**Kick-off: vineyard monitoring rover**

Research institutes and crop advisers want canopy images of every vine, several times a season. Carrying cameras by hand is slow and uneven. We will build a four-wheeled rover that drives between the rows and holds a set of cameras steady on the vines. Each one is made to order for a single customer, about 20 a year, and is looked after with hand tools.

**Fit**
- At most 800 mm wide, 850 mm long and 1,100 mm high; 95 kg without added equipment.
- Turns round inside a 1.2 m circle.
- Passes over an 80 mm stone on its centre line, fully laden.

**Driving**
- 3 m/s top speed; 23 N m at each driven wheel for short pulls.
- Drives and parks on 20° slopes, fully laden, and stays put without power. It can still be pushed by hand with a flat battery.
- 1.5 hours at 1 m/s on level ground per charge. 48 V system.

**Load**
- 3 kg of cameras: a spectral camera (100 x 60 x 122 mm, 1 kg), a thermal and a four-band camera, all with M4 base threads.
- Sight line 500 to 750 mm above ground. They look to either side, from 40° up to 40° down, and stay level on the slopes above.
- 520 N of other equipment on a flat top surface.
- Two satellite antennas, at least 500 mm apart, for heading.

**Surroundings**
- Rain, dust and mud, -5 to 40 °C, rough soil.
- One failed contact must not defeat the emergency stop. Letting the button out must not restart the rover, and the computers stay on.

We have our own assembly shop and a few machine tools. Outside we can call on foundries, moulders, rubber and plastics firms, machinists, gear cutters, sheet-metal and welding shops, printing bureaus, finishers and electronics assemblers.

# The design

**What the rows ask of the wheels**

I size for 95 kg plus 520 N (53 kg): 148 kg, or 1,450 N, on 235 mm tyres.

- Climbing 20° with 0.08 rolling resistance: 1,450 x (0.342 + 0.075) = 605 N, or 17.8 N m a wheel.
- Parked on 20°: 14.6 N m a wheel.
- Hardest hit: the equipment plate lies behind the middle, so a rear wheel carries about 430 N. At 3 g that is 1.3 kN.

**Moving between the vines**

1. **Four driven wheels, no steering.** A tyre steered to 45° takes (235 + 142) x 0.707 = 267 mm of width. Two of them outside the suspension arms, which measure 312 mm over their outer faces, make 845 mm, which is too wide. Driving the sides at different speeds turns the rover on the spot. With 0.6 friction the scrub takes 0.6 x 363 N x 229/235.5 x 0.1175 m = 25 N m a wheel, so the wheelbase (458) is kept shorter than the track (471).

2. **A geared motor in each wheel.** Motors in the body would need chains through a sealed wall and along moving arms. My 85 x 23 mm frameless motor gives 1.96 N m. Without gears, 19 N m would need a stack of 23 x 9.7 x (85/140)² = 82 mm even at 140 mm diameter, which leaves too little of the 142 mm wheel for hub bearings and a brake of ten times the torque. One planetary stage (12, 54 and 120 teeth) gives 10:1.
   - Torque: 1.96 x 10 x 0.97 = 19 N m continuous, 55 N m peak.
   - Speed: 244 rpm x 0.235 m x π = 3 m/s.
   - Brake: parked nose uphill, the rear pair may have to hold the full load alone, at 496/2 x 0.1175 = 29 N m a wheel. 2.5 N m on the rotor would hold only 25, so I take a brake of 3.5 N m that keeps 3.1 when worn, or 31 at the wheel. Ahead of the gears it can still be small: 71 x 21 mm, sunk 4 mm into the end shield.
   - Two 100 x 125 mm bearings stand either side of the tyre's middle plane and take the scrub.
   - Housing, hub and rim are 6061. Sun and ring are 42CrMo4, the planets case-hardened 16MnCr5.

3. **A sprung arm for each wheel.** Rigid axles would lift a wheel at every stone and shake the cameras. Each milled arm is 160 mm long and swings ±10°, about ±26 mm at the wheel. A 24 mm strut of 375 N/mm acts on a 35.4 mm lever: 375 x (35.4/150.8)² = 20.7 N/mm at the wheel. Full equipment load adds 197 N to a rear wheel, which sinks 9.5 mm.
   - The pivot pin sees about 195 N m at its bracket: the wheel lifts 78 mm outboard of the bracket's face and the strut pushes 25 mm inboard of it. In 20 mm bar that is 250 MPa. Annealed 304 would yield, so the pin is 17-4PH.

**Keeping mud out and weight low**

4. **One steel floor, with the battery below.** A 5 mm S355 plate joins the suspension brackets and carries battery, electronics, shell and equipment load. The 48 V, 15 Ah pack hangs under it, which keeps 6.6 kg low and leaves the dry bay to drives and fuses. The case is 131 mm above ground at rest and 104 mm at full bump.

5. **A rotomoulded nylon shell.** Folded metal would need seams round the wheel arches and sloping nose, and an injection mould makes no sense for 20 a year. The 4 mm shell closes on sponge squeezed from 6 to 4 mm. A filtered fan cools the bay.

6. **Equipment load bypasses the shell.** Six columns of standoffs run from the top plate through cover and tray to the floor: 520/6 = 87 N each if the load is spread evenly. Four corner posts on the softer shell only steady the plate.

**Holding the cameras still**

7. **A mast on a saddle.** Standing on the nylon roof, a mast would rock. A folded steel saddle straddles the shell and bolts to the suspension brackets. A welded rib stiffens it, and webs between the mast's two cheeks make a box against twist. I estimate a first mode near 11 Hz, still to be tested. The body bounces at 5 to 7 Hz (83 N/mm under 47 to 100 kg, without the wheels).

8. **A balanced three-axis head.** Fixed cameras on both sides would double the set and tilt with the ground. Geared axes would add backlash. Three direct-drive motors of 0.42 N m suffice because sliding clamps put the payload's centre on the axes: 3 kg that is 1 mm off asks 0.03 N m. The leads' stiffness adds to that and is still to be measured. Ranges are pan ±170°, roll ±45°, tilt 45° up and 135° down. Pins end each range, and four rubber isolators carry the head.

**Stopping, and pushing it home**

9. Each of the stop button's two contacts drops its own relay, contactor and enable line. Either one cuts all seven drives and closes the brakes. The computers are fed from ahead of the contactors. Restart needs a separate button, pressed and let go. A key switch frees the brakes, fed from any 12 to 60 V battery if the pack is flat.

10. **Leads.** Each motor's lead crosses to a gland on the far side, so it flexes in a wide sweep. The network leads make a loose coil of 1.5 turns round the pan axis.

**Making, at 20 a year**

- Sheet parts: laser cut and folded, with no tools to pay off. Bends need reliefs and room for the inside radius.
- Arms, brackets and head links: milled from 6061. The links' pockets open to one side.
- Hub parts, shafts and pins: turned. Gears are hobbed, the ring's teeth shaped.
- Air duct and controller case: printed PA12.
- Dowel seats of brackets and motor housings: reamed through the mating part, and the parts kept as sets.
- Bought: motors, brakes, bearings, seals, struts, tyres, battery, drives, switches, cameras and computers.

**Assembly and service**

1. Build the hub motors on the bench. The end shield comes off with brake, encoder and socket.
2. Bolt the brackets to the floor plate and hang the arms on them; add motors, wheels, struts and stop plates.
3. Fit battery case and filters from below, drives and fuses from above, and lay their leads.
4. Lower the shell; add tray and wired rear panel, plug in their leads, then fit covers and top plate.
5. Weld and coat saddle and mast, then bolt them on. Hang and balance the head.
6. Run the remaining leads, and test the stop with the wheels raised.

A tyre comes off with the wheel disc's nine inner screws. To drop the battery, first pull its plug from under the nose cover. Both jobs need only hexagon keys; the hub bearings need a press, so a hub motor with worn ones is exchanged whole.

**Check against the brief**

The model that follows doesn't yet have the changes I call for here. Mass centre, heating on climbs, upward view and room for equipment hold up its release.

- Width: met, 698 of 800 mm over the antennas' ground planes.
- Length: met, under 760 of 850 mm with the looped network leads.
- Height: met, 955 of 1,100 mm.
- Mass: 85 kg by the parts list, under 95; to be weighed with its leads.
- Turning circle: met, 0.93 of 1.2 m.
- 80 mm stone: met at the battery case, 104 mm at full bump. The motor leads hang at about 113 mm at rest; their sag at full bump is to be tested.
- 3 m/s: just reached at 244 rpm; the motor's reserve for squashed tyres and a low battery has to be worked out.
- 23 N m: met for short pulls, under the 55 N m peak; 19 N m is the continuous limit.
- 20° slope: if all four wheels share the load, each needs 17.8 of 19 N m. That 6% to spare hangs on an assumed rolling resistance, to be measured on soil. Parked nose uphill with full equipment, the front wheels go light and the rear ones must hold up to 29 N m each; worn brakes hold 31, to be tested. Missed for long climbs that way: the rear wheels then need up to 605/2 x 0.1175 = 36 N m, above the continuous limit. Tipping starts with the laden mass centre near 500 mm. That centre has to be worked out: unless it stays well below 500 mm, the equipment plate must move forward. The heating at 36 N m has to be worked out too: a motor that takes 12 A at 19 N m then draws 12 x 36/19 = 23 A, above the 20 A of its drive and the 15 A of its inner plug. Long climbs may need larger ones, besides a longer stack.
- Pushing with a flat battery: works only with an outside battery, which the buyer must agree to carry. It takes at least 1,450 x 0.08 = 116 N on the level, besides the drag of seals and motors. On 20° the freed rover pulls with 496 N, so the key switch must spring back when let go.
- 1.5 hours: to be tested. 720 Wh over about 380 W (190 for driving, 190 for electronics and brakes) gives 1.9 hours.
- 3 kg of cameras, view and levelling: ranges met on level ground and along a slope. Missed on a 20° cross slope, where the view downhill ends 25° above level. The tilt stop must allow 40 + 20 = 60° up, and the head must be rearranged, as the four-band camera would then look into the pan motor. Cradle and leads must be shown to clear the yoke there. Looking square to the left, pan has only 5° before its stop, so the rover must hold its line there. Steadiness to be tested.
- Sight line: met, the three cameras look level at 613 to 706 mm, within 500 to 750.
- 520 N: met for an even, upright load: 3 x 87 N / 14.2 mm² = 18 MPa at 3 g, even if the M5 studs alone carried it. The columns' bending on slopes has to be worked out. Missed for room: the satellite receiver stands on the plate, about 26 mm is free under the head at full range, and only 12 mm under the saddle's rib. Taller loads mean restricting the head. Over the 326 x 356 mm plate, 26 mm is 3 litres, too little for 53 kg: the buyer must say how tall the equipment is, and receiver, saddle and head must make room for it at full view.
- Antennas: met, 586 mm apart, over 500.
- Weather and heat: to be tested. I expect the bay some 11 K above the outside air. Below 0 °C the pack may drive but not charge, so it must be charged in the warm.
- Emergency stop: met in the circuit; to be proven by fault tests.
- Cost: not costed.

Weak spots still open: the head has no transport lock and needs one. Its bearings rely on their own seals, and must get covers if spray gets in. The motors' inner ends beside the wheels clear the ground by only 62 mm: the buyer must say what stones lie there, and higher ones call for guards.

design.py (build123d, millimetres) builds the pieces and their assembly, and ends with product, the parts list, where each made piece names the folder of its shop programs. Part 1 of 5:

FILE: design.py
import contextlib
import functools
import math
from collections import defaultdict

from build123d import *

# Vineyard rover: x to its right, y forward, z up. Four sprung hub-motor wheels, a mast on a saddle, a three-axis camera gimbal.

# ---- Fastening and fits
PITCH = {2: 0.4, 3: 0.5, 4: 0.7, 5: 0.8, 6: 1, 8: 1.25, 12: 1.5, 16: 1.5}
CLEAR = {2: 2.4, 3: 3.4, 4: 4.5, 5: 5.5, 6: 6.6, 8: 9}
CLINCH_HOLE = {3: 4.2, 4: 5.4, 5: 6.4, 6: 8.7}
LEAD_IN = 0.4  # chamfer on turned edges, and on milled seats of bearings, bushes and pivot pins
PILOT_PLAY = 0.04  # between a spigot and its bore
PRESS, LIGHT_PRESS, HUB_PRESS = 0.03, 0.01, 0.06  # off the seat of a dowel, of a small bearing, and of a hub bearing, which stays tight at 50 C
JOURNAL_FIT, END_PLAY = 0.01, 0.2  # on a shaft under an inner ring; behind a shaft's second bearing
BOND_GAP = 0.05  # for retaining compound
SEAL_WASHER_T = 1  # a bonded seal closes each screw hole that leads past a gasket
SHOULDER_D, SHOULDER_L = 8, 16  # of a shoulder screw
# Screws in metal threads are set with medium threadlocker; gears and lip seals are greased.

# ---- Running gear
WHEELBASE, TRACK = 458, 471
TYRE_D, TYRE_W, RIM_D = 235, 142, 160
LUGS, LUG_H, LUG_SWEEP, GROOVE_W, GROOVE_OVERLAP = 15, 6, 26, 19, 12  # lugs on each side; sweep in degrees
AXLE_Z = TYRE_D / 2
ARM_L, ARM_T, ARM_X, PIVOT_Z = 160, 10, 146, 171  # ARM_X: the arm's inner face
ARM_DROOP = math.degrees(math.asin((PIVOT_Z - AXLE_Z) / ARM_L))
PIVOT_Y = WHEELBASE / 2 - ARM_L * math.cos(math.radians(ARM_DROOP))
ARM_SWING = 10
ARM_BOSS_D, ARM_BOSS_H, ARM_ROOT_R, ARM_END_R = 36, 28, 22, 47
PIN_D, BUSH_OD, BUSH_L, BUSH_FLANGE = 20, 23, 16.5, 1.5
PIN_FLANGE_D, PIN_FLANGE_T, PIN_PCD, PIN_THREAD, PULLER_THREAD = 54, 6, 42, (8, 16), (8, 10)
TAIL_R, TAIL_DIP, STOP_PIN_D, STOP_LOBE_D = 57, 13, 8, 10.5
ARM_RIB_H, TAIL_RIB_R, ARM_RIB_END = 12, 9, ((98, 0), 9)  # a rib runs from the stop pin past the pivot's boss toward the axle
DAMPER_EAR = (207, 35)  # lower eye, along and across the arm
DAMPER_TOP = (94, 203)  # upper eye, y and z
DAMPER_STANDOFF, DAMPER_SLEEVE_L = 13.5, 20
EAR_D, EAR_BOSS_H = 22, 5  # the boss lengthens the lower eye's thread
MOTOR_COUNTERBORE = (11, 3.5)  # the motor's screws lie sunk under the strut
BRACKET_T, BRACKET_LEDGE_Z, BRACKET_WAIST_Z = 25, 195, 192
BRACKET_OUT = ARM_X + BRACKET_T
BRACKET_BOLTS, BRACKET_DOWELS = (-68, 0, 68), (-33, 33)
SIDE_BOLT_Z, SADDLE_BOLT_Y, STOP_BOLT_Y = 203, 47.5, 19
STOP_PLATE_T, STOP_PILOT_DEPTH = 4, 12.5  # the shoulders of its two screws fit reamed holes in plate and bracket

# ---- Hub motor: z runs outward from the arm's outer face
MODULE, SUN_TEETH, PLANET_TEETH, RING_TEETH, SUN_SHIFT, BACKLASH = 1, 12, 54, 120, 0.3, 0.08
RATIO = RING_TEETH / SUN_TEETH
PLANET_R = MODULE * (SUN_TEETH + PLANET_TEETH) / 2
GEAR_Z, RING_W, PLANET_W = 107, 13, 10.3
MOTOR_PILOT_D, MOTOR_PCD, MOTOR_LEAD_R, MOTOR_PLUG_D, MOTOR_PLUG_L, MOTOR_SOCKET_L = 24, 76, 33, 21, 30, 22
BRAKE_Z, BRAKE_D, BRAKE_L, BRAKE_PCD, BRAKE_BORE = 22, 71, 21, 65, 34  # springs close it; it sits in the dry room behind the motor
BRAKE_DISC_Z, BRAKE_DISC_T, BRAKE_DISC_D = 16.5, 2.5, 59  # the brake's spacers keep it within 0.7 of the axis
SQUARE_AF, SQUARE_D, SQUARE_Z = 25, 32, (27, 45)  # on the rotor shaft; the brake's disc slides on it
SQUARE_LEAD = 7  # its corners rise on a cone, which centres the disc before the journal reaches its bearing
NEEDLE_RACE, NEEDLE_OD, SHIM_T = (SHOULDER_D, 12, 10.5), 16, 1  # the needles run on a hardened ring, clamped between thrust washers
PLANET_PIN_L = NEEDLE_RACE[2] + 2 * SHIM_T
PLANET_PILOT_DEPTH = SHOULDER_L - PLANET_PIN_L + END_PLAY
END_WALL_Z, STATOR_Z, CARRIER_Z, CARRIER_SEAT_Z = 18, 54, 87, 99
NIP = 0.6  # the housing ends short of the hub bearings' inner rings, which may be 0.4 narrow together, so the carrier always clamps them
HOUSING_END = CARRIER_SEAT_Z - NIP
ROTOR_SPRING_L = 1.5  # a wave spring preloads the rotor's bearings; the rear journal slides
SHIELD_SPIGOT_D, SHIELD_END, SHIELD_O_RING_Z, SHIELD_PCD, SHIELD_COUNTERBORE = 88, 26, 22, 99, (8, 6)  # the end shield comes off with brake, encoder and socket
GUIDE_PIN_DEPTH, CARRIER_DOWEL_DEPTH = 12, 6  # two dowels at each end of the housing guide what goes on there, and take the torque
STATOR_PLUG_R, STATOR_PLUG_TURN, STATOR_PLUG_SIZE, STATOR_SOCKET_L, STATOR_PLUG_L, STATOR_SOCKET_BOLT = 39, 120, (5.5, 12), 12, 10, 8
SEAL_Z, SLEEVE_Z, HUB_BEARING_Z = 24, 22, (40, 86)
SLEEVE_PRESS = 0.1  # off the bore of the seal's steel sleeve, which stays tight on the aluminium housing in frost
SLIDE_FIT = 0.02  # under the hub bearings' inner rings, which stand still; the carrier clamps them and their spacer
CARRIER_PCD, CARRIER_ANGLES = 92.5, [turn + side for turn in (60, 180, 300) for side in (-12, 12)]
HUB_D, HUB_PCD, COVER_FLANGE_Z, O_RING_Z = 142, 133, 126, 102.5
DISC_Z, DISC_T, DISC_OUTER_PCD, DISC_INNER_PCD = 145, 3, 132, 80
DISC_INNER_ANGLES = [turn + side for turn in (0, 120, 240) for side in (-30, 0, 30)]
TYRE_Z = TRACK / 2 - ARM_X - ARM_T
ENCODER_PCD, ENCODER_T, MAGNET_BORE = 29, 1.5, 17
WHEEL_MOTOR = dict(od=85, stack=23, winding=5.5, rim=2.2, gap=63, bore=51)
GIMBAL_MOTOR = dict(od=50, stack=14, winding=4, rim=1.6, gap=35, bore=26)

# Turned pieces: (diameter, z at which it ends), from z = start
PIVOT_PIN = dict(start=-PIN_FLANGE_T - 3, outside=[(28, -PIN_FLANGE_T), (PIN_FLANGE_D, 0), (PIN_D - PILOT_PLAY, BRACKET_T + ARM_BOSS_H + BUSH_FLANGE + END_PLAY)])
END_SHIELD = dict(start=-6, outside=[(MOTOR_PILOT_D - PILOT_PLAY, 0), (110, END_WALL_Z), (SHIELD_SPIGOT_D - 2 * PILOT_PLAY, SHIELD_END)],
                  inside=[(0, 10), (21, 12), (24 - LIGHT_PRESS, END_WALL_Z), (56, BRAKE_Z), (BRAKE_D + PILOT_PLAY, SHIELD_END)], grooves=[(85.6, SHIELD_O_RING_Z - 1.1, SHIELD_O_RING_Z + 1.1)])
MOTOR_HOUSING = dict(start=END_WALL_Z, outside=[(110, SEAL_Z + 13), (105, HUB_BEARING_Z[0]), (100 - SLIDE_FIT, HOUSING_END)],
                     inside=[(SHIELD_SPIGOT_D, STATOR_Z - 7), (82.6, STATOR_Z), (85 + BOND_GAP, HOUSING_END)])
ROTOR_SHAFT = dict(start=11.5, outside=[(12 - JOURNAL_FIT, END_WALL_Z + ROTOR_SPRING_L), (MAGNET_BORE - BOND_GAP, 22), (24, SQUARE_Z[0]), (SQUARE_D, STATOR_Z - 4), (55, STATOR_Z - 1), (51 - BOND_GAP, STATOR_Z + 24),
                                        (19, CARRIER_Z), (15 + JOURNAL_FIT, CARRIER_Z + 15), (MODULE * (SUN_TEETH + 2 + 2 * SUN_SHIFT), GEAR_Z + RING_W)],
                   grooves=[(10, CARRIER_Z + 9.5, GEAR_Z + 1)], cones=[(SQUARE_D, SQUARE_Z[0], SQUARE_LEAD)])
CARRIER = dict(start=CARRIER_Z, outside=[(85, CARRIER_SEAT_Z), (106, GEAR_Z)], inside=[(32 - LIGHT_PRESS, CARRIER_Z + 9), (25, GEAR_Z)])
PLANET = dict(start=0, outside=[(MODULE * (PLANET_TEETH + 2 - 2 * SUN_SHIFT), PLANET_W)], inside=[(NEEDLE_OD - PRESS, PLANET_W)])
RING_GEAR = dict(start=0, outside=[(HUB_D - 3 * PILOT_PLAY, RING_W)], inside=[(MODULE * (RING_TEETH - 2 - 2 * SUN_SHIFT), RING_W)])
HUB = dict(start=SEAL_Z - 1, outside=[(137, HUB_BEARING_Z[1]), (HUB_D - PILOT_PLAY, GEAR_Z)], inside=[(130, SEAL_Z + 12), (125 - HUB_PRESS, HUB_BEARING_Z[0] + 13), (119, HUB_BEARING_Z[1]), (125 - HUB_PRESS, GEAR_Z)],
           grooves=[(139.6, O_RING_Z - 1.1, O_RING_Z + 1.1)])
BEARING_SPACER = dict(start=HUB_BEARING_Z[0] + 13, outside=[(106, HUB_BEARING_Z[1])], inside=[(100.2, HUB_BEARING_Z[1])])  # faced to the length of its own hub's shoulder
HUB_COVER = dict(start=GEAR_Z - 9, outside=[(149 - 2 * PILOT_PLAY, COVER_FLANGE_Z), (100, DISC_Z)], inside=[(HUB_D, GEAR_Z + RING_W), (90, 131), (0, DISC_Z)])
RIM = dict(start=8.5, outside=[(166, 11.5), (RIM_D - 2 * BOND_GAP, DISC_Z)], inside=[(154, GEAR_Z + 3), (149, DISC_Z - 8), (120, DISC_Z)])

# ---- Chassis and battery
CHASSIS_Z, CHASSIS_T = 213, 5
FLOOR_Z = CHASSIS_Z + CHASSIS_T
CHASSIS_OUTLINE = [(140, -290), (140, -111), (188, -111), (188, 111), (117, 111), (117, 175), (105, 290)]
BATTERY_Z, BATTERY_W, BATTERY_L, CASE_T = 131, 200, 326, 2
BATTERY_BOLTS = [(x, y) for x in (-109, 109) for y in (-140, -47, 47, 140)]
END_PLATE_BOLTS = [(x, z) for x in (-89, 89) for z in (36, 62)]
FLANGE_GAP_Y, FLANGE_GAP_L = 90, 60  # the case's flanges pass the arms' pivots here
PACK, TOP_PAD, TOP_PAD_Y, END_PAD = (192, 314, 76), (170, 25, 6), 80, (150, 25, 9)  # the foam pads are squeezed by a third
FAN_AT, VENT_AT = (0, 214), (0, -214)
GLAND_X, GLAND_Y = 55, {-1: 245, 1: 208}  # left, right: each motor's lead sweeps across to the far side's gland, past its neighbour's
GLANDS = {(sx, sy): (sx * GLAND_X, sy * y) for sy in (1, -1) for sx, y in GLAND_Y.items()}
BATTERY_PLUG_AT, BATTERY_PLUG_D, BATTERY_PLUG_L, BATTERY_SOCKET = (54, 125), 26, 42, (18, 8)  # it goes from the bay through the floor into the pack's top, beside the main fuse
PLUG_WAY_D, PLUG_GASKET_D = 32, 52
FAN_W, FAN_T, FAN_PITCH, VENT_D = 80, 25, 71.5, 74
FAN_BOLTS, FILTER_BOLTS = ([(side * FAN_PITCH / 2, hand * side * FAN_PITCH / 2) for side in (-1, 1)] for hand in (1, -1))
FILTER_H, LOUVRE_H, MAT_W, MAT_R = 10, 4, 72, 14
DUCT_D, DUCT_WALL, DUCT_R, DUCT_TURN, DUCT_FLANGE_T = 76, 2, 40, 60, 3  # it aims the fresh air aft, over the tray

# ---- Shell, covers and rear panel
SHELL_L, SHELL_W, SHELL_TOP, SHELL_WALL, SHELL_EDGE_R = 650, 386, 389, 4, 20
NOSE_Y, NOSE_SLOPE, SHOULDER_Y, NOSE_TAPER = 71, 15, 117, 0.31
SPONGE_T, SPONGE_GAP = 6, 4  # closed-cell EPDM under shell and rear panel, free and squeezed at 0.05 MPa; spacers round the screws set the gap
SHELL_FOOT = FLOOR_Z + SPONGE_GAP
WHEEL_ARCHES = [(152, [(-63, 150), (-178, 303), (-400, 303), (-400, 150)], 115), (118, [(400, 150), (400, 290), (170, 302), (88, 150)], 32)]  # inner wall's distance from the middle, side view, bend
FLOOR_OPENING = [(118, -254), (118, -85), (166, -85), (166, 85), (92, 85), (92, 257)]
SHELL_BOLTS = [(side * x, y) for side in (-1, 1) for x, y in ((70, -266), (129, -200), (129, -96), (101, 114), (101, 190), (70, 268))] + [(0, -266), (0, 268)]
SHELL_HOLE_D = 10  # round their spacers the nylon is free to swell
SILL_BOLTS = [(x, y) for x in (-181, 181) for y in (-102, -33, 33, 102)]  # between the wheels the screws come from below, into inserts
COVER_T, GASKET_T, GASKET_GAP, COVER_LAP, COVER_R = 2, 4, 2, 22, 12
GASKET_W, GASKET_EYE_D = 6, 16  # self-adhesive soft EPDM sponge, 0.02 MPa at a third: narrow, so that covers and roof stay flat between the screws
SPACER_D = 8  # round each cover screw, they set the gasket's gap
COVER_Y, COVER_W, COVER_L = -118, 326, 356
COVER_BOLTS = [(x, y) for x in (-153, 0, 153) for y in (-167, 0, 167) if x or y]
NOSE_COVER = [(COVER_W / 2, 10), (COVER_W / 2, 48), (104, 236)]  # along the slope
NOSE_OPENING = [(143, 102), (89, 277)]
NOSE_BOLTS = [(-153, 20), (0, 20), (153, 20), (-95, 226), (95, 226)]
SLOPE = Plane((0, NOSE_Y, SHELL_TOP), (1, 0, 0), (0, math.sin(math.radians(NOSE_SLOPE)), math.cos(math.radians(NOSE_SLOPE))))
PANEL_T = 2
PANEL_Y = -SHELL_L / 2 - SPONGE_GAP - PANEL_T
PANEL_OUTLINE, PANEL_OPENING, PANEL_OPENING_R = [(134, 234), (140, 369)], [(118, 250), (122, 354), (30, 354), (18, 361)], 9
PANEL_BOLTS = [(x, z) for x in (-105, -35, 35, 105) for z in (241, 362)] + [(x, z) for x in (-129, 129) for z in (282, 322)]
PANEL_DEVICES = {  # thread, places (x, z)
    "Stop button": (22, [(0, 340)]), "Main switch": (22, [(-8, 296)]), "Charging socket": (22, [(46, 322)]), "Data socket": (22, [(-98, 282), (-64, 282)]),
    "Restart button": (16, [(42, 286)]), "Computer button": (16, [(82, 274)]), "Payload outlet": (16, [(-34, 266)]), "Gimbal outlet": (16, [(20, 264)]),
    "Brake switch": (16, [(78, 304)]), "Release socket": (16, [(106, 296)]),
    "Radio dome": (12, [(-111, 342), (111, 342)]), "Wireless antenna": (6, [(-75, 335), (75, 335)])}
DOME_BASE, DOME_L = 15, 43
CAP_AT = (6, -339, 180)  # the charging socket's cap hangs on its cord
PANEL_HOLE = {22: 22.3, 16: 16.2, 12: 12.2, 6: 6.5}
POST_H, PAYLOAD_PLATE_T = 40, 4
PILLARS = [(x, y) for x in (-96, 96) for y in (-127, 0, 127)]  # columns of standoffs take the payload through cover and tray to the chassis plate
CORNER_POSTS = [(x, y) for x, y in COVER_BOLTS if x and y]
SCANNER_AT, SCANNER_W, SCANNER_H, SCANNER_BOLTS = (252, 360), 60, 57, [(-10, 13), (-10, 39)]  # y and z
SCANNER_FOOT, SCANNER_FOOT_BOLTS, SCANNER_LEAD_Y, SCANNER_BRACKET_T = (160, 222), (176, 206), 122, 2  # along the slope
SCANNER_SOCKETS, SCANNER_LEADS = [(-12, 38), (6, 38), (14, 20)], (-2.5, 2.5)

# ---- Electronics: (width, length, height), places; each has a screw lug at both ends
UNITS = {"Servo drive": ((70, 96, 30), [(x, y) for x in (-48, 48) for y in (10, -112)]), "Contactor": ((46, 56, 50), [(-127, 40), (-127, -40)]),
         "Precharge unit": ((30, 44, 25), [(-88, -200)]), "Converter": ((46, 90, 32), [(127, 28)]), "Inertial unit": ((30, 30, 14), [(85, -205)]),
         "Release converter": ((44, 32, 20), [(130, -56)]), "Release relay": ((20, 80, 22), [(0, -51)]),
         "Main fuse": ((58, 60, 25), [(9, 132)]), "Accessory fuses": ((44, 60, 25), [(-45, 132)]), "Fuse block": ((20, 92, 22), [(-80, 150)]),  # the fuses lie under the nose cover
         "Bus bar": ((20, 104, 22), [(80, 135)])}
TRAY_UNITS = {"Computer": ((180, 180, 50), [(0, -78)]), "Router": ((60, 90, 25), [(-60, -205)]), "Bus adapter": ((16, 50, 12), [(-40, -247)])}
RECEIVER, RECEIVER_AT = (70, 56, 25), (5, -235)
LUG = 5
TRAY_POSTS, TRAY_POST_H, TRAY_T, TRAY_W, TRAY_Y = [(x, COVER_Y + y) for x, y in PILLARS], 80, 2, 250, (-258, 32)
TRAY_Z = FLOOR_Z + TRAY_POST_H
PILLAR_H = SHELL_TOP + GASKET_GAP - TRAY_Z - TRAY_T - 1  # it stands on a washer
BOARD_AT, BOARD_SIZE, BOARD_T, BOARD_POST_H = (60, -205), (110, 62), 1.6, 8
BOARD_BOLTS = [(x, y) for x in (-50, 50) for y in (-26, 26)]
BOARD_PLUGS = {"supply": (36, 24), "interlock": (-48, -4), "router": (0, 24), "scanner": (-16, 24), "enable": (-34, 24), "stop": (-34, -24), "restart": (-14, -24), "coil": (30, -24)}
SOCKET_PITCH, SOCKET_DEPTH = 12, 6

# ---- Saddle, mast and antenna bar
SHEET_T = 3  # also the inside bend radius
DECK_Z, DECK_Y, SADDLE_POST_L = 500, (-280, -130), 45
DECK_W = 2 * (BRACKET_OUT + SADDLE_POST_L + SHEET_T)
SKIRT_FOOT = [(72, 215), (72, 180), (-60, 180)]
RIB_Y, RIB_T, RIB_LEAN = -135, 4, 36  # a portal frame welded in behind the front edges of deck and skirts
RIB_OUTLINE = [(6, 0), (0, -8), (0, -350), (10, -350), (20, -290), (20, -110), (51, -55)]  # in from the skirt, and up its slope
SWITCH_AT, SWITCH_SIZE, IMAGE_PC_AT, IMAGE_PC_SIZE, UNDER_DECK_PITCH = (-126, -227), (158, 100, 28), (118, -221), (117, 112, 38), 36
SWITCH_PORTS, SWITCH_BUTTON, IMAGE_PC_PORT = [-40, -24, -8, 8, 24], -60, -4
MAST_W, MAST_TOP, MAST_FRONT, MAST_FLANGE, MAST_BOLT_X = 90, 935, -208, 30, 26
MAST_ARM_Z, MAST_TIP = 835, (92, 860)
MAST_FOOT_BOLTS, MAST_TOP_BOLTS = (-262, -205, -148), (-264, -226)
RUNGS = [(-270, z) for z in range(560, 861, 100)] + [(-178, 562), (-221, 688), (-184, 814), (-54, 850)]
MAST_WEBS, MAST_WEB_Z, ARM_WEB_Y, ARM_WEB_Z = (-215, -242), (540, 865), (-200, -40), 840  # stitch-welded between the cheeks: a box against twist
# With rib and webs the cameras sway 2 mm at 1 g sideways, and the first mode is 11 Hz, against 5 to 7 Hz of the suspension.
NETWORK_LANE_Y, SUPPLY_LANE_Y = -258, -232  # the leads climb inside the left cheek, behind the box and in it
MAST_CLIPS = [(NETWORK_LANE_Y, z) for z in (610, 710, 810)]
RUNG_D, RUNG_THREAD = 10, (5, 11)
RUNG = dict(start=0, outside=[(RUNG_D, MAST_W - 2 * SHEET_T)])
BAR_Y, BAR_W, BAR_T, BAR_FLANGE_L, BAR_FLANGE_H, BAR_L = -245, 70, 4, 524, 18, 620
ANTENNA_X, GROUND_PLANE_D, GROUND_PLANE_T = 293, 112, 1.5
ANTENNA_SIZE = (38, 36, 14)
ANTENNA_BOLTS = [(0, -10), (0, 10)]

# ---- Gimbal: x along the line of sight from the pan axis
PAN_Y, PAN_TURN, PAN_Z, ROLL_X, ROLL_Z, TILT_X, TILT_Y = 65, -15, 806, -117, 620, 42, 118
PAN_RANGE, ROLL_RANGE, TILT_RANGE = (-170, 170), (-45, 45), (-135, 45)
END_PIN_D, END_PIN_R, END_GROOVE_W, END_GROOVE_DEPTH, END_PIN_DEPTH, OVERRUN = 4, 21.5, 5, 3, 7.5, 1  # a pin in an arc ends roll and tilt just past their ranges
PAN_PIN_R, PAN_PIN_DEPTH, PAN_PIN_Z = 30, 6, 8  # an upright pin in the pan arm meets a level one in the hanger
MOUNT_Z, MOUNT_T, MOUNT_L, MOUNT_BORE, MOUNT_BOLTS, ISOLATOR_R, ISOLATOR_H = 840, 12, 80, 40, (-17, 17), 45, 15
ISOLATOR_THREAD_DEPTH = 4  # the screw ends short of the rubber
HANGER_W, HANGER_D, HANGER_T = 76, 102, 4.5  # its flange: across the flats, across the corners, thickness
CUP_D, CUP_H, CUP_PCD, CUP_STATOR_Z, CAP_LEAD_R, CAP_LEAD_D = 58, 33, 54, -12, 20.5, 5.5
CUP_STEPS = [(27, 0), (32 - LIGHT_PRESS, -1.5), (48.8, -7), (50 + BOND_GAP, CUP_STATOR_Z)]  # diameter, floor
SHAFT_D, SHAFT_BORE, SHAFT_OUT, SHAFT_PCD, SHAFT_RECESS, SHAFT_GRIP, SEAT_COUNTERBORE = 20, 7, 4, 13.5, 2, 8.5, 21
CAP_FLOOR = -37  # 7 under the windings, for the lead's joints and slack
GIMBAL_SHAFT = dict(start=CAP_FLOOR - 5.5, outside=[(15 + JOURNAL_FIT, CAP_FLOOR), (MAGNET_BORE - BOND_GAP, CAP_FLOOR + 4), (20, -27), (26 - BOND_GAP, -11), (29, -9.5), (23, -8.5), (SHAFT_D + JOURNAL_FIT, SHAFT_OUT)],
                    inside=[(SHAFT_BORE, SHAFT_OUT)])
GIMBAL_CAP = dict(start=CAP_FLOOR - 6.5, outside=[(CUP_D, -CUP_H), (50, -31)], inside=[(20, CAP_FLOOR - 5 - END_PLAY), (24 - LIGHT_PRESS, CAP_FLOOR), (47, -31)])
LINER_Z, LINER_L = CAP_FLOOR - 7, 58  # a sleeve through each hollow shaft guards its lead
IDLER_Z, IDLER_SEAT_D, IDLER_RELIEF_D, IDLER_RELIEF_Z = -13, 24 - LIGHT_PRESS, 20, -14.5
IDLER_PIN = dict(start=IDLER_Z - 0.5, outside=[(15 + JOURNAL_FIT, IDLER_Z + 5), (17, IDLER_Z + 6), (SHAFT_D, SHAFT_OUT)], inside=[(SHAFT_BORE, SHAFT_OUT)])
HANGER_TOP = MOUNT_Z + MOUNT_T + ISOLATOR_H - PAN_Z
HANGER = dict(start=SHAFT_OUT - SHAFT_RECESS, outside=[(26, HANGER_TOP), (HANGER_D, HANGER_TOP + HANGER_T)],
              inside=[(SHAFT_D + PILOT_PLAY, SHAFT_OUT), (SHAFT_BORE, SHAFT_OUT + SHAFT_GRIP), (SEAT_COUNTERBORE, HANGER_TOP + HANGER_T)])
LINK_W, LINK_WALL, LINK_EDGE_R, PAN_ARM_L, PAN_ARM_H, PAN_ARM_WEB = 32, 5, 3, 168, 26, 9
POST_L = PAN_Z - PAN_ARM_H - ROLL_Z
POST_BORE, POST_BOLTS, POST_POCKET, CASE_BOLTS = 8.5, (-7, -26), (70, 142), (46, 60)  # depth in the post; heights above the roll axis
CASE_W, CASE_SPAN, CASE_DEPTH, CASE_WALL = 74, (38, 145), 22, 2.5
CONTROLLER_Y, SUPPLY_PLUG = 9, (15, 8, 6)  # the board lies off centre, with 19 in front of its terminal for the plug and its cores
CASE_LEADS, CASE_LEAD_Z = [CONTROLLER_Y + y for y in (-9, 0, 9)], 14.5  # the leads are laid into notches with their plugs on, and the lid shuts them in
CONTROLLER_W, CONTROLLER_AT, CONTROLLER_Z, CONTROLLER_BOLTS = 49, 96, 10.5, [(x, y) for x in (-20, 20) for y in (-20, 20)]
LID_BOLTS = [(x, side * (CASE_W / 2 - 8)) for x in (CASE_SPAN[0] + 7, CASE_SPAN[1] - 7) for side in (-1, 1)]
YOKE_H, YOKE_T, YOKE_ARM_T, YOKE_KNEE_Y, YOKE_END_X, YOKE_BOLT_X, YOKE_BOLT_Z = 34, 20, 17, 70, (-92, -66), -81, 5
YOKE_DOWELS = (-12, 12)  # two in each joint line the arms' bearings up within 0.1
YOKE_BACK_X = ROLL_X + SHAFT_OUT - SHAFT_RECESS
YOKE_SLOT_Y, YOKE_SLOT_DEPTH, YOKE_POCKET_DEPTH, YOKE_COUNTERBORE_D, YOKE_COUNTERBORE_DEPTH = 49, 28, 13, 8, 5
DROP_T, DROP_W, DROP_L, DROP_SLOT = 14, 20, 104, (64, 94)
DROP_Y = TILT_Y - SHAFT_OUT + SHAFT_RECESS
CROSS_BAR_W, CROSS_BAR_H, CROSS_BAR_DROP, CROSS_BAR_BOLTS = 20, 18, 89, (-44, 44)
CROSS_BAR_BEVEL = 9  # under its ends, which pass the pan motor at full roll and tilt
SLIDE, BOLT_HEAD_DEPTH = 12, 4  # the cradle slides so far each way, along the bar for roll and across it for tilt
CRADLE_SET = (3.4, -4.7, 3.7)  # where the three slides are clamped: the cradle balances about both axes
CROSS_BAR_X, CROSS_BAR_Z = TILT_X - DROP_W / 2 - CROSS_BAR_W / 2, ROLL_Z - CROSS_BAR_DROP
CRADLE_W, CRADLE_PLATE_T, SHELF_T = 112, 2, 8
FLOOR_X, CRADLE_Z, SHELF_X, SHELF_Z = (-30, 80), CROSS_BAR_Z + CROSS_BAR_H / 2, (24, 84), 674
FLOOR_SIDE_BOLTS, SHELF_SIDE_BOLTS = (0, 58), (34, 74)
CRADLE_OUTLINE = [(-10, CRADLE_Z), (68, CRADLE_Z), (82, 630), (102, 672), (96, 722), (70, 733), (-58, 654), (-58, 616), (-10, 590)]
CRADLE_WINDOWS = [((51, 622), 90, 30), ((13, 622), 66, 14)]  # place, height, width
CAMERAS = {  # body, lens diameter and length, place
    "Spectral camera": ((100, 60, 122), (42, 22), (46, -24, CRADLE_Z + SHELF_T)), "Thermal camera": ((46, 36, 36), (28, 16), (56, -34, SHELF_Z + SHELF_T)),
    "Multispectral camera": ((46, 62, 40), (12, 5), (52, 20, SHELF_Z + SHELF_T))}  # they balance the cradle
SIDE_BOXES = {"Camera supply": ((32, 42, 20), (-42, 642)), "Trigger box": ((24, 26, 16), (-10, 632))}
SIDE_BOX_PITCH = 14
CRADLE_SENSOR_AT, FLOOR_WINDOW_D, FLOOR_WINDOWS = (-12, 24), 36, [(-6, -20), (52, 22)]
TIE_W, TIE_T, POST_TIE, POST_TIE_Z, YOKE_TIE, YOKE_TIE_X = 3.6, 1, (67, LINK_W), 770, (YOKE_H + 7, YOKE_ARM_T), -30  # each tie goes round a link and the leads on it

UP, DOWN = (Align.CENTER, Align.CENTER, Align.MIN), (Align.CENTER, Align.CENTER, Align.MAX)


# ---- Features that many pieces share
def polar(radius, angles):
    return [(radius * math.cos(math.radians(a)), radius * math.sin(math.radians(a))) for a in angles]


def circle_of(pcd, count, first=0):
    return polar(pcd / 2, [first + 360 * k / count for k in range(count)])


def at_z(points, z):
    return [(x, y, z) for x, y in points]


def facing(origin, z, x=None):
    return Location(Plane(origin, x_dir=x, z_dir=z))


def under(points, z):
    return [Location((x, y, z), (180, 0, 0)) for x, y in points]


def both_sides(half):
    return half + [(-x, y) for x, y in reversed(half)]


def hole(d, depth, lead_in=0):
    Cylinder(d / 2, depth, align=DOWN, mode=Mode.SUBTRACT)
    if lead_in:
        Cone(d / 2, d / 2 + lead_in, lead_in, align=DOWN, mode=Mode.SUBTRACT)


def tapped(d, depth):
    """A blind thread, drilled three pitches deeper."""
    hole(d, depth)
    hole(d - PITCH[d], depth + 3 * PITCH[d])


def outline(points, radius):
    """A polygon with one corner radius, or one for each corner."""
    radii = radius if isinstance(radius, list) else [radius] * len(points)
    if sum(a[0] * b[1] - a[1] * b[0] for a, b in zip(points, points[1:] + points[:1])) < 0:
        points, radii = points[::-1], radii[::-1]
    with BuildSketch(mode=Mode.PRIVATE) as shape:
        Polygon(*points, align=None)
        for point, r in zip(points, radii):
            if r:
                fillet(shape.vertices().sort_by_distance(point)[0], r)
    return shape.sketch


def link_outline(a, ra, b, rb):
    """Two circles and the tangents between them."""
    turn, lean = math.degrees(math.atan2(b[1] - a[1], b[0] - a[0])), math.degrees(math.acos((ra - rb) / math.dist(a, b)))
    (a0, a1), (b0, b1) = ([(c[0] + x, c[1] + y) for x, y in polar(r, (turn - lean, turn + lean))] for c, r in ((a, ra), (b, rb)))
    with BuildSketch(mode=Mode.PRIVATE) as shape:
        Polygon(a0, b0, b1, a1, align=None)
        for centre, r in ((a, ra), (b, rb)):
            with Locations(centre):
                Circle(r)
    return shape.sketch


def half_section(start, outside, inside=(), grooves=(), cones=()):
    """(radius, z) round a turned piece, up the outside and down the bore, with its edges broken. cones: (diameter, z, length) of shoulders that slope."""
    def stairs(steps):
        return [(d / 2, z) for (d, end), begin in zip(steps, [start] + [z for _, z in steps]) for z in (begin, end)]
    bore = stairs(inside or [(0, outside[-1][1])])
    if len(bore) > 2:
        bore = bore[1:] if bore[0][0] == 0 else bore
    corners, points = stairs(outside) + bore[::-1] + ([(0, start)] if bore[0][1] != start else []), []
    for d, z, length in cones:
        corners[corners.index((d / 2, z))] = (d / 2, z + length)
    for before, here, after in zip(corners[-1:] + corners, corners, corners[1:] + corners[:1]):
        come, go = Vector(here) - Vector(before), Vector(after) - Vector(here)
        size = min(LEAD_IN, 0.4 * come.length, 0.4 * go.length)
        if here[0] and come.cross(go).Z > 0 and size > 0.15:
            points += [tuple(Vector(here) - come.normalized() * size)[:2], tuple(Vector(here) + go.normalized() * size)[:2]]
        else:
            points.append(here)
    return points


def turned(sizes):
    """The sketch to revolve about z."""
    with BuildSketch(Plane.XZ, mode=Mode.PRIVATE) as section:
        Polygon(*half_section(**sizes), align=None)
        for d, z0, z1 in sizes.get("grooves", ()):
            with Locations((d / 2, z0)):
                Rectangle(10, z1 - z0, align=Align.MIN, mode=Mode.SUBTRACT)
    return section.sketch


def flange(edge, outward, up, length, t, leg=0):
    """A right-angle bend of inside radius t, with a straight leg. edge: where it starts, on the sheet's face that lies outside the bend."""
    plane = Plane(edge, x_dir=outward, z_dir=Vector(outward).cross(Vector(up)))
    with BuildSketch(plane, mode=Mode.PRIVATE) as section:
        with Locations((0, 2 * t)):
            Circle(2 * t)
            Circle(t, mode=Mode.SUBTRACT)
        Rectangle(2 * t, 2 * t, align=Align.MIN, mode=Mode.INTERSECT)
        if leg:
            with Locations((t, 2 * t)):
                Rectangle(t, leg - 2 * t, align=Align.MIN)
    extrude(section.sketch, amount=length / 2, both=True)


def tooth_flank(teeth, shift, thicker, root, tip):
    """(radius, half angle in degrees) up an involute flank of 20 degrees."""
    base, involute = MODULE * teeth / 2 * math.cos(math.radians(20)), lambda a: math.tan(a) - a
    half = (math.pi / 2 + 2 * shift * math.tan(math.radians(20)) + thicker / MODULE) / teeth + involute(math.radians(20))
    low = max(root, base)
    return [(r, math.degrees(half - involute(math.acos(min(base / r, 1))))) for r in ([root] if root < base else []) + [low, (low + tip) / 2, tip]]


def gear_outline(teeth, flank):
    """A tooth stands on +x."""
    edges = []
    for k in range(teeth):
        turn = 360 * k / teeth
        rise, fall = ([polar(r, [turn + side * a])[0] for r, a in flank] for side in (-1, 1))
        for points in (rise, fall):
            edges += [Edge.make_three_point_arc(*points[-3:])] + [Edge.make_line(*points[:2]) for _ in points[3:]]
        edges += [Edge.make_line(rise[-1], fall[-1]), Edge.make_line(fall[0], polar(flank[0][0], [turn + 360 / teeth - flank[0][1]])[0])]
    return Face(Wire.combine(edges, 1e-6)[0])


def hobbed(teeth, shift, z0, z1):
    """Cuts the tooth gaps."""
    pitch_r = MODULE * (teeth / 2 + shift)
    with BuildSketch(Plane.XY.offset(z0), mode=Mode.PRIVATE) as gaps:
        Circle(pitch_r + 3)
        add(gear_outline(teeth, tooth_flank(teeth, shift, -BACKLASH, pitch_r - 1.25 * MODULE, pitch_r + MODULE + 0.05)), mode=Mode.SUBTRACT)
    extrude(gaps.sketch, amount=z1 - z0, mode=Mode.SUBTRACT)


RING_FLANK = tooth_flank(RING_TEETH, -SUN_SHIFT, BACKLASH, RING_GEAR["inside"][0][0] / 2 - 0.1, MODULE * (RING_TEETH / 2 - SUN_SHIFT + 1.25))
TAIL = polar(TAIL_R, [180 + TAIL_DIP + ARM_DROOP])[0]


# ---- Chassis and suspension
def unit_lugs(size, places, turned=False):
    reach = size[1] / 2 + LUG
    return [(x + side * reach, y) if turned else (x, y + side * reach) for x, y in places for side in (-1, 1)]


def make_chassis_plate():
    with BuildPart() as plate:
        extrude(outline(both_sides(CHASSIS_OUTLINE), 8), amount=CHASSIS_T)
        with BuildSketch():  # air in at the fan, out at the rear, each through a filter under the plate
            with Locations(FAN_AT, VENT_AT):
                Circle(VENT_D / 2)
        extrude(amount=CHASSIS_T, mode=Mode.SUBTRACT)
        brackets = [side * (ARM_X + BRACKET_T / 2) for side in (-1, 1)]
        units = [p for size, places in UNITS.values() for p in unit_lugs(size, places)]
        fan = [(u + x, v + y) for (u, v), bolts in ((FAN_AT, FAN_BOLTS + FILTER_BOLTS), (VENT_AT, FILTER_BOLTS)) for x, y in bolts]
        for d, points in ((CLEAR[6], [(x, y) for x in brackets for y in BRACKET_BOLTS]), (6, [(x, y) for x in brackets for y in BRACKET_DOWELS]),
                          (5, SHELL_BOLTS + TRAY_POSTS), (4, BATTERY_BOLTS + units + fan), (16, GLANDS.values()), (CLEAR[4], SILL_BOLTS), (PLUG_WAY_D, [BATTERY_PLUG_AT])):
            with Locations(*at_z(points, CHASSIS_T)):
                hole(d, CHASSIS_T)
    return plate.part


def make_pivot_bracket():
    """x along the rover, y its height, z outward."""
    lobe, relief = PIN_FLANGE_D / 2, ARM_T + BUSH_FLANGE
    half = [(PIVOT_Y - lobe, BRACKET_WAIST_Z), (PIVOT_Y - lobe, PIVOT_Z - lobe), (PIVOT_Y + lobe, PIVOT_Z - lobe), (PIVOT_Y + lobe, CHASSIS_Z)]
    radii = [10, lobe - 0.5, lobe - 0.5, 0]
    with BuildPart() as bracket:
        extrude(outline(both_sides(half), radii + radii[::-1]), amount=BRACKET_T)
        with Locations((0, BRACKET_LEDGE_Z, 0)):  # the arms swing under the ledge
            Box(300, 100, relief, align=(Align.CENTER, Align.MAX, Align.MIN), mode=Mode.SUBTRACT)
        for side in (-1, 1):
            with Locations((side * PIVOT_Y, PIVOT_Z, BRACKET_T)):
                hole(PIN_D, BRACKET_T, LEAD_IN)
                with Locations(*circle_of(PIN_PCD, 4, 45)):
                    hole(5, BRACKET_T)
            with Locations((side * SADDLE_BOLT_Y, SIDE_BOLT_Z, BRACKET_T)):
                hole(8, BRACKET_T)
            with Locations((side * STOP_BOLT_Y, SIDE_BOLT_Z, BRACKET_T)):
                hole(SHOULDER_D, STOP_PILOT_DEPTH)
                hole(6, BRACKET_T)
            with Locations(*under([(side * DAMPER_TOP[0], DAMPER_TOP[1])], 0)):
                tapped(8, 16)
        with Locations(*[facing((x, CHASSIS_Z, BRACKET_T / 2), (0, 1, 0)) for x in BRACKET_BOLTS]):
            tapped(6, 12.5)
        with Locations(*[facing((x, CHASSIS_Z, BRACKET_T / 2), (0, 1, 0)) for x in BRACKET_DOWELS]):
            hole(6 - PRESS, 9)
            hole(5.8, 11)
    return bracket.part


def make_stop_plate():
    half, radii = [(41, 125), (41, 186), (27, 186), (27, CHASSIS_Z - 1)], [18, 6, 4, 4]
    lobe_turn = ARM_SWING - math.degrees((STOP_LOBE_D - STOP_PIN_D) / 2 / TAIL_R)
    with BuildPart() as plate:
        with BuildSketch():
            add(outline(both_sides(half), radii + radii[::-1]))
            for side in (-1, 1):  # the slot ends the arm's swing
                lobes = [(side * (PIVOT_Y - x), PIVOT_Z - y) for x, y in polar(TAIL_R, (TAIL_DIP - lobe_turn, TAIL_DIP, TAIL_DIP + lobe_turn))]
                SlotArc(Edge.make_three_point_arc(*lobes), STOP_PIN_D + 0.8, mode=Mode.SUBTRACT)
                with Locations(*lobes):
                    Circle(STOP_LOBE_D / 2, mode=Mode.SUBTRACT)
                with Locations((side * STOP_BOLT_Y, SIDE_BOLT_Z)):
                    Circle(SHOULDER_D / 2, mode=Mode.SUBTRACT)
        extrude(amount=STOP_PLATE_T)
    return plate.part


def make_pivot_pin():
    with BuildPart() as pin:
        revolve(turned(PIVOT_PIN))
        with Locations(*circle_of(PIN_PCD, 4, 45)):
            hole(CLEAR[5], PIN_FLANGE_T)
        with Locations((0, 0, PIVOT_PIN["outside"][-1][1])):
            tapped(*PIN_THREAD)
        with Locations(*under([(0, 0)], PIVOT_PIN["start"])):  # for a puller
            tapped(*PULLER_THREAD)
    return pin.part


def make_arm():
    """Front right and rear left. x from the pivot to the axle, z outward."""
    axle = (ARM_L, 0)
    with BuildPart() as arm:
        with BuildSketch() as plan:
            add([link_outline((0, 0), ARM_ROOT_R, axle, ARM_END_R), link_outline((0, 0), ARM_ROOT_R, TAIL, 10), link_outline(axle, ARM_END_R, DAMPER_EAR, EAR_D / 2)])
            crotch = [v for v in plan.vertices() if v.X < 40 and v.Y < -ARM_ROOT_R * 0.9 and abs(v.X) < 15]
            fillet(crotch, 12)
        extrude(amount=ARM_T)
        with BuildSketch() as rib:
            add([link_outline((0, 0), ARM_BOSS_D / 2 + 1, *end) for end in ((TAIL, TAIL_RIB_R), ARM_RIB_END)])
            fillet([v for v in rib.vertices() if v.Y < -ARM_BOSS_D / 2 and abs(v.X) < 15], 12)
        extrude(amount=-ARM_RIB_H)
        Cylinder(ARM_BOSS_D / 2, ARM_BOSS_H, align=DOWN)
        with Locations(DAMPER_EAR):
            Cylinder(EAR_D / 2, EAR_BOSS_H, align=DOWN)
        with Locations((0, 0, ARM_T), *under([(0, 0)], -ARM_BOSS_H)):
            hole(BUSH_OD, ARM_T + ARM_BOSS_H, LEAD_IN)
        with Locations((ARM_L, 0, ARM_T)):
            hole(MOTOR_PILOT_D, ARM_T, LEAD_IN)
            with Locations(*circle_of(MOTOR_PCD, 6, 30)):
                hole(CLEAR[6], ARM_T)
            with Locations(*under(circle_of(MOTOR_PCD, 6, 30), -ARM_T)):
                hole(*MOTOR_COUNTERBORE)
        for d, point in ((MOTOR_PLUG_D + 1, (ARM_L - MOTOR_LEAD_R, 0)), (8, DAMPER_EAR), (STOP_PIN_D - PRESS, TAIL)):
            with Locations((*point, ARM_T)):
                hole(d, ARM_T + ARM_BOSS_H)
    return arm.part


def make_mirrored_arm():
    """Front left and rear right."""
    with BuildPart() as arm:
        add(make_arm().mirror(Plane.XZ))
    return arm.part


def make_battery_case():
    t, height = CASE_T, CHASSIS_Z - BATTERY_Z
    tab_z, tab_h = 50, 42
    with BuildPart() as case:
        Box(BATTERY_W - 4 * t, BATTERY_L, t, align=UP)
        for side in (-1, 1):
            flange((side * (BATTERY_W / 2 - 2 * t), 0, 0), (side, 0, 0), (0, 0, 1), BATTERY_L, t, height - 2 * t)
            flange((side * (BATTERY_W / 2 - t), 0, height - 2 * t), (0, 0, 1), (side, 0, 0), BATTERY_L, t, 19)
            for end in (-1, 1):  # tabs for the end plates, with bend reliefs
                with Locations((side * BATTERY_W / 2, end * BATTERY_L / 2, tab_z)):
                    Box(3 * t, 4 * t, tab_h, mode=Mode.SUBTRACT)
                    with Locations((0, 0, tab_h / 2 + t / 2), (0, 0, -tab_h / 2 - t / 2)):
                        Box(3 * t, 6 * t, t, mode=Mode.SUBTRACT)
                flange((side * BATTERY_W / 2, end * (BATTERY_L / 2 - 2 * t), tab_z), (0, end, 0), (-side, 0, 0), tab_h, t, 18)
        with Locations(*[(0, end * FLANGE_GAP_Y, height) for end in (-1, 1)]):
            Box(2 * BATTERY_W, FLANGE_GAP_L, 3 * t, align=DOWN, mode=Mode.SUBTRACT)
        with Locations(*at_z(BATTERY_BOLTS, height)):
            hole(CLEAR[4], t)
        with Locations(*[facing((x, end * BATTERY_L / 2, z), (0, end, 0)) for x, z in END_PLATE_BOLTS for end in (-1, 1)]):
            hole(CLINCH_HOLE[4], t)
    return case.part


def plate_with_holes(shape, thickness, *holes):
    """A flat piece. holes: (diameter, places)."""
    with BuildPart() as plate:
        with BuildSketch():
            add(shape)
            for d, points in holes:
                with Locations(*points):
                    Circle(d / 2, mode=Mode.SUBTRACT)
        extrude(amount=thickness)
    return plate.part


def make_battery_end_plate():
    shape = outline(both_sides([(BATTERY_W / 2, 0), (BATTERY_W / 2, CHASSIS_Z - BATTERY_Z - 0.5)]), 4)
    return plate_with_holes(shape, CASE_T, (CLEAR[4], END_PLATE_BOLTS))


def make_plug_gasket():
    return plate_with_holes(Circle(PLUG_GASKET_D / 2), SPONGE_T, (PLUG_WAY_D, [(0, 0)]))


# ---- Hub motor and wheel
STATOR_PLUG = Rot(0, 0, STATOR_PLUG_TURN) * Pos(STATOR_PLUG_R, 0, SHIELD_END)


def make_motor_housing():
    with BuildPart() as housing:
        revolve(turned(MOTOR_HOUSING))
        with Locations(*under(circle_of(SHIELD_PCD, 6), END_WALL_Z), *at_z(polar(CARRIER_PCD / 2, CARRIER_ANGLES), HOUSING_END)):
            tapped(4, 10)
        with Locations(*under(circle_of(SHIELD_PCD, 2, 90), END_WALL_Z)):
            dowel_hole(4, GUIDE_PIN_DEPTH)
        with Locations(*at_z(circle_of(CARRIER_PCD, 2), HOUSING_END)):
            dowel_hole(4, CARRIER_DOWEL_DEPTH)
    return housing.part


def make_end_shield():
    with BuildPart() as shield:
        revolve(turned(END_SHIELD))
        with Locations(*under(circle_of(MOTOR_PCD, 6, 30), 0)):
            tapped(6, 12)
        with Locations(*under([(-MOTOR_LEAD_R, 0)], 0)):
            hole(16, 10)
            hole(16 - PITCH[16], SHIELD_END)
        with Locations(*under(circle_of(SHIELD_PCD, 6), 0)):
            hole(CLEAR[4], END_WALL_Z)
            hole(*SHIELD_COUNTERBORE)
        with Locations(*under(circle_of(SHIELD_PCD, 2, 90), 0)):
            hole(4 + PILOT_PLAY / 2, END_WALL_Z)
        with Locations(*at_z(circle_of(ENCODER_PCD, 2, 90), END_WALL_Z), STATOR_PLUG * Pos(0, STATOR_SOCKET_BOLT)):
            tapped(2, 5.5)
        with Locations(*at_z(circle_of(BRAKE_PCD, 3), BRAKE_Z)):
            tapped(3, 10)
    return shield.part

def make_rotor_shaft():
    with BuildPart() as shaft:
        revolve(turned(ROTOR_SHAFT))
        with Locations((0, 0, SQUARE_Z[0])), PolarLocations(SQUARE_AF / 2, 4):
            Box(SQUARE_D, SQUARE_D, SQUARE_Z[1] - SQUARE_Z[0], align=(Align.MIN, Align.CENTER, Align.MIN), mode=Mode.SUBTRACT)
        hobbed(SUN_TEETH, SUN_SHIFT, GEAR_Z + 1, GEAR_Z + RING_W)
    return shaft.part


def make_planet_carrier():
    with BuildPart() as carrier:
        revolve(turned(CARRIER))
        with Locations(*at_z(circle_of(2 * PLANET_R, 3), GEAR_Z)):
            hole(SHOULDER_D, PLANET_PILOT_DEPTH)
            hole(6, GEAR_Z - CARRIER_Z)
        with Locations(*at_z(polar(CARRIER_PCD / 2, CARRIER_ANGLES), GEAR_Z)):
            hole(CLEAR[4], GEAR_Z - CARRIER_SEAT_Z)
        with Locations(*at_z(circle_of(CARRIER_PCD, 2), GEAR_Z)):
            hole(4 + PILOT_PLAY / 2, GEAR_Z - CARRIER_SEAT_Z)
    return carrier.part


def make_planet_gear():
    with BuildPart() as planet:
        revolve(turned(PLANET))
        hobbed(PLANET_TEETH, -SUN_SHIFT, 0, PLANET_W)
    return planet.part


def make_ring_gear():
    with BuildPart() as ring:
        revolve(turned(RING_GEAR))
        extrude(gear_outline(RING_TEETH, RING_FLANK).rotate(Axis.Z, 180 / RING_TEETH), amount=RING_W, dir=(0, 0, 1), mode=Mode.SUBTRACT)
        with Locations(*at_z(circle_of(HUB_PCD, 6, 30), RING_W)):
            hole(CLEAR[4], RING_W)
    return ring.part


def make_wheel_hub():
    with BuildPart() as hub:
        revolve(turned(HUB))
        with Locations(*at_z(circle_of(HUB_PCD, 6, 30), GEAR_Z)):
            tapped(4, 13)
    return hub.part


def make_bearing_spacer():
    with BuildPart() as spacer:
        revolve(turned(BEARING_SPACER))
    return spacer.part


def make_hub_cover():
    with BuildPart() as cover:
        revolve(turned(HUB_COVER))
        with Locations(*at_z(circle_of(HUB_PCD, 6, 30), COVER_FLANGE_Z)):
            hole(CLEAR[4], COVER_FLANGE_Z - GEAR_Z - RING_W)
        with Locations(*at_z(polar(DISC_INNER_PCD / 2, DISC_INNER_ANGLES), DISC_Z)):
            tapped(4, 8.5)
    return cover.part


def make_rim():
    with BuildPart() as rim:
        revolve(turned(RIM))
        with Locations(*at_z(circle_of(DISC_OUTER_PCD, 6), DISC_Z)):
            hole(4, 8)
    return rim.part


def make_wheel_disc():
    return plate_with_holes(Circle(RIM_D / 2 - 0.5), DISC_T, (CLEAR[4], circle_of(DISC_OUTER_PCD, 6) + polar(DISC_INNER_PCD / 2, DISC_INNER_ANGLES)))


# ---- Shell and covers
def sharp_edges(part, z0, z1):
    found, sides = [], defaultdict(list)
    for face in part.faces():
        for edge in face.edges():
            sides[edge].append(face)
    for edge, faces in sides.items():
        middle = edge.position_at(0.5)
        if z0 < middle.Z < z1 and len(faces) == 2 and faces[0].normal_at(middle).dot(faces[1].normal_at(middle)) < 0.999:
            found.append(edge)
    return found


@functools.cache
def shell_body(wall=0):
    """The shell's outside or, given its wall, the room in it."""
    end, side = SHELL_L / 2, SHELL_W / 2
    nose_z = SHELL_TOP - (end - NOSE_Y) * math.tan(math.radians(NOSE_SLOPE))
    with BuildPart() as shell:
        with BuildSketch(Plane.YZ) as elevation:
            Polygon((-end, SHELL_FOOT), (end - 13, SHELL_FOOT), (end, 262), (end, nose_z), (NOSE_Y, SHELL_TOP), (-end, SHELL_TOP), align=None)
            offset(amount=-wall, kind=Kind.INTERSECTION)
            fillet(elevation.vertices().sort_by_distance((NOSE_Y, SHELL_TOP))[0], 30 - wall)
            fillet(elevation.vertices().sort_by_distance((end, 262))[0], 40 - wall)
        extrude(amount=side + 10, both=True)
        with BuildSketch() as plan:
            Polygon(*both_sides([(side, -end), (side, SHOULDER_Y), (side - NOSE_TAPER * (400 - SHOULDER_Y), 400)]), align=None)
            offset(amount=-wall, kind=Kind.INTERSECTION)
            fillet(plan.vertices().group_by(Axis.Y)[0], 45 - wall)
            fillet([v for v in plan.vertices() if abs(v.Y - SHOULDER_Y) < 15], 40 - wall)
        extrude(amount=SHELL_TOP + 10, mode=Mode.INTERSECT)
        fillet([e for e in shell.edges() if e.center().Y > end - 20 and abs(e.center().X) > 100 and abs(e.tangent_at(0.5).Z) > 0.7], 22 - wall)
        fillet(sharp_edges(shell.part, 300, 400), SHELL_EDGE_R - wall)
        for depth, side_view, bend in WHEEL_ARCHES:
            with BuildPart(mode=Mode.PRIVATE) as arch:
                with BuildSketch(Plane.YZ.offset(depth - wall)) as sketch:
                    Polygon(*side_view, align=None)
                    offset(amount=wall, kind=Kind.INTERSECTION)
                    fillet([v for v in sketch.vertices() if abs(v.X) < 300 and v.Y > 250], bend + wall)
                extrude(amount=100)
                fillet([e for e in arch.faces().sort_by(Axis.X)[0].edges() if abs(e.center().Y) < 390 and e.center().Z > 160], 14 + wall)
            add([arch.part, arch.part.mirror(Plane.YZ)], mode=Mode.SUBTRACT)
        fillet(sharp_edges(shell.part, SHELL_FOOT + wall + 0.2, 400), 10 - wall)
        fillet(sharp_edges(shell.part, 0, SHELL_FOOT + wall + 0.2), 8 - wall)
    return shell.part


def cover_outline(inset=0):
    return outline(both_sides([(COVER_W / 2 - inset, side * (COVER_L / 2 - inset)) for side in (-1, 1)]), COVER_R)


def make_shell():
    outside, room = shell_body(), shell_body(SHELL_WALL)
    with BuildPart() as shell:
        add(outside)
        add(room, mode=Mode.SUBTRACT)
        with BuildSketch(Plane.XY.offset(300)):
            with Locations((0, COVER_Y)):
                add(cover_outline(COVER_LAP))
            add(outline(both_sides(NOSE_OPENING), COVER_R))
        extrude(amount=100, mode=Mode.SUBTRACT)
        with BuildSketch(Plane.XY.offset(SHELL_FOOT - 1)):
            add(outline(both_sides(FLOOR_OPENING), 10))
        extrude(amount=SHELL_WALL + 2, mode=Mode.SUBTRACT)
        with BuildSketch(Plane.XZ.offset(SHELL_L / 2 - SHELL_WALL - 1)):
            add(outline(both_sides(PANEL_OPENING), PANEL_OPENING_R))
        extrude(amount=SHELL_WALL + 2, mode=Mode.SUBTRACT)
        with Locations(*[Pos(x, COVER_Y + y, SHELL_TOP) for x, y in COVER_BOLTS], *[SLOPE.location * Pos(x, y) for x, y in NOSE_BOLTS],
                       *[facing((x, -SHELL_L / 2, z), (0, -1, 0)) for x, z in PANEL_BOLTS], *under(SILL_BOLTS, SHELL_FOOT)):
            hole(5, SHELL_WALL + 1)  # for brass inserts
        with Locations(*under(SHELL_BOLTS, SHELL_FOOT)):
            hole(SHELL_HOLE_D, SHELL_WALL + 1)
    return shell.part


def make_floor_gasket():
    return plate_with_holes(outline(both_sides(CHASSIS_OUTLINE), 8) - outline(both_sides(FLOOR_OPENING), 10), SPONGE_T, (SPACER_D + 0.2, SHELL_BOLTS + SILL_BOLTS))


def make_rear_cover():
    return plate_with_holes(cover_outline(), COVER_T, (CLEAR[4], COVER_BOLTS), (CLEAR[5], PILLARS))


def cover_gasket(cover, bolts):
    """A band along a cover's edge, with an eye round each spacer."""
    with BuildSketch() as band:
        add(cover)
        offset(amount=-GASKET_W, mode=Mode.SUBTRACT)
        with Locations(*bolts):
            Circle(GASKET_EYE_D / 2)
    return plate_with_holes(band.sketch, GASKET_T, (SPACER_D + 0.2, bolts))


def make_rear_gasket():
    return cover_gasket(cover_outline(), COVER_BOLTS)


def make_nose_cover():
    return plate_with_holes(outline(both_sides(NOSE_COVER), COVER_R), COVER_T, (CLEAR[4], NOSE_BOLTS), (CLINCH_HOLE[4], [(0, y) for y in SCANNER_FOOT_BOLTS]), (14, [(0, SCANNER_LEAD_Y)]))


def make_nose_gasket():
    return cover_gasket(outline(both_sides(NOSE_COVER), COVER_R), NOSE_BOLTS)


def make_rear_panel():
    devices = [(PANEL_HOLE[d], places) for d, places in PANEL_DEVICES.values()]
    return plate_with_holes(outline(both_sides(PANEL_OUTLINE), 6), PANEL_T, (CLEAR[4], PANEL_BOLTS), *devices)


def make_panel_gasket():
    return plate_with_holes(outline(both_sides(PANEL_OUTLINE), 6) - outline(both_sides(PANEL_OPENING), PANEL_OPENING_R), SPONGE_T, (SPACER_D + 0.2, PANEL_BOLTS))


def make_payload_plate():
    lugs = unit_lugs(RECEIVER, [(RECEIVER_AT[0], RECEIVER_AT[1] - COVER_Y)])
    return plate_with_holes(cover_outline(), PAYLOAD_PLATE_T, (CLEAR[4], CORNER_POSTS + lugs), (CLEAR[5], PILLARS))


def on_slope(y, z):
    """A point of the side view, measured along and above the nose cover."""
    point = SLOPE.offset(GASKET_GAP + COVER_T).to_local_coords(Vector(0, y, z))
    return point.Y, point.Z


def make_scanner_bracket():
    t, (y0, y1), (y, z) = SCANNER_BRACKET_T, SCANNER_FOOT, SCANNER_AT
    cheek = [(y0, 2 * t), (y1, 2 * t), on_slope(y + 30, z + 14), on_slope(y - 2, z + 47), on_slope(y - 18, z + 47)]
    with BuildPart() as bracket:
        with Locations((0, (y0 + y1) / 2)):
            Box(SCANNER_W - 2 * t, y1 - y0, t, align=UP)
        for side in (-1, 1):
            flange((side * (SCANNER_W / 2 - t), (y0 + y1) / 2, 0), (side, 0, 0), (0, 0, 1), y1 - y0, t)
            with BuildSketch(Plane.YZ.offset(side * (SCANNER_W + t) / 2)):
                add(outline(cheek, [0, 0, 5, 4, 4]))
                with Locations(*[on_slope(y + dy, z + dz) for dy, dz in SCANNER_BOLTS]):
                    Circle(CLEAR[3] / 2, mode=Mode.SUBTRACT)
            extrude(amount=t / 2, both=True)
        with Locations(*[(0, y, t) for y in SCANNER_FOOT_BOLTS]):
            hole(CLEAR[4], t)
    return bracket.part


def make_electronics_tray():
    t, (y0, y1) = TRAY_T, TRAY_Y
    with BuildPart() as tray:
        with Locations((0, (y0 + y1) / 2)):
            Box(TRAY_W - 4 * t, y1 - y0, t, align=UP)
        for side in (-1, 1):
            flange((side * (TRAY_W / 2 - 2 * t), (y0 + y1) / 2, 0), (side, 0, 0), (0, 0, 1), y1 - y0, t, 14)
        lugs = [p for size, places in TRAY_UNITS.values() for p in unit_lugs(size, places, True)]
        for d, points in ((CLEAR[5], TRAY_POSTS), (CLINCH_HOLE[4], lugs), (CLINCH_HOLE[3], [(BOARD_AT[0] + x, BOARD_AT[1] + y) for x, y in BOARD_BOLTS])):
            with Locations(*at_z(points, t)):
                hole(d, t)
    return tray.part


def fan_outline():
    return outline(both_sides([(FAN_W / 2, side * FAN_W / 2) for side in (-1, 1)]), 4)


def make_air_duct():
    """About 25 m3/h pass both mats. With the walls that is 11 W/K: 80 W of losses and 40 W of sun warm the bay by 11 K."""
    with BuildPart() as duct:
        add(plate_with_holes(fan_outline(), DUCT_FLANGE_T, (DUCT_D - 2 * DUCT_WALL, [(0, 0)]), (CLEAR[4], FAN_BOLTS)))
        with BuildSketch(Plane.XY.offset(DUCT_FLANGE_T)):
            Circle(DUCT_D / 2)
            Circle(DUCT_D / 2 - DUCT_WALL, mode=Mode.SUBTRACT)
        revolve(axis=Axis((0, -DUCT_R, DUCT_FLANGE_T), (1, 0, 0)), revolution_arc=DUCT_TURN)
    return duct.part


def make_stop_board():
    return plate_with_holes(Rectangle(*BOARD_SIZE), BOARD_T, (3.2, BOARD_BOLTS))


# ---- Saddle, mast and antenna bar
def under_deck_bolts(place):
    return [(place[0] + side * UNDER_DECK_PITCH / 2, place[1] + 15) for side in (-1, 1)]
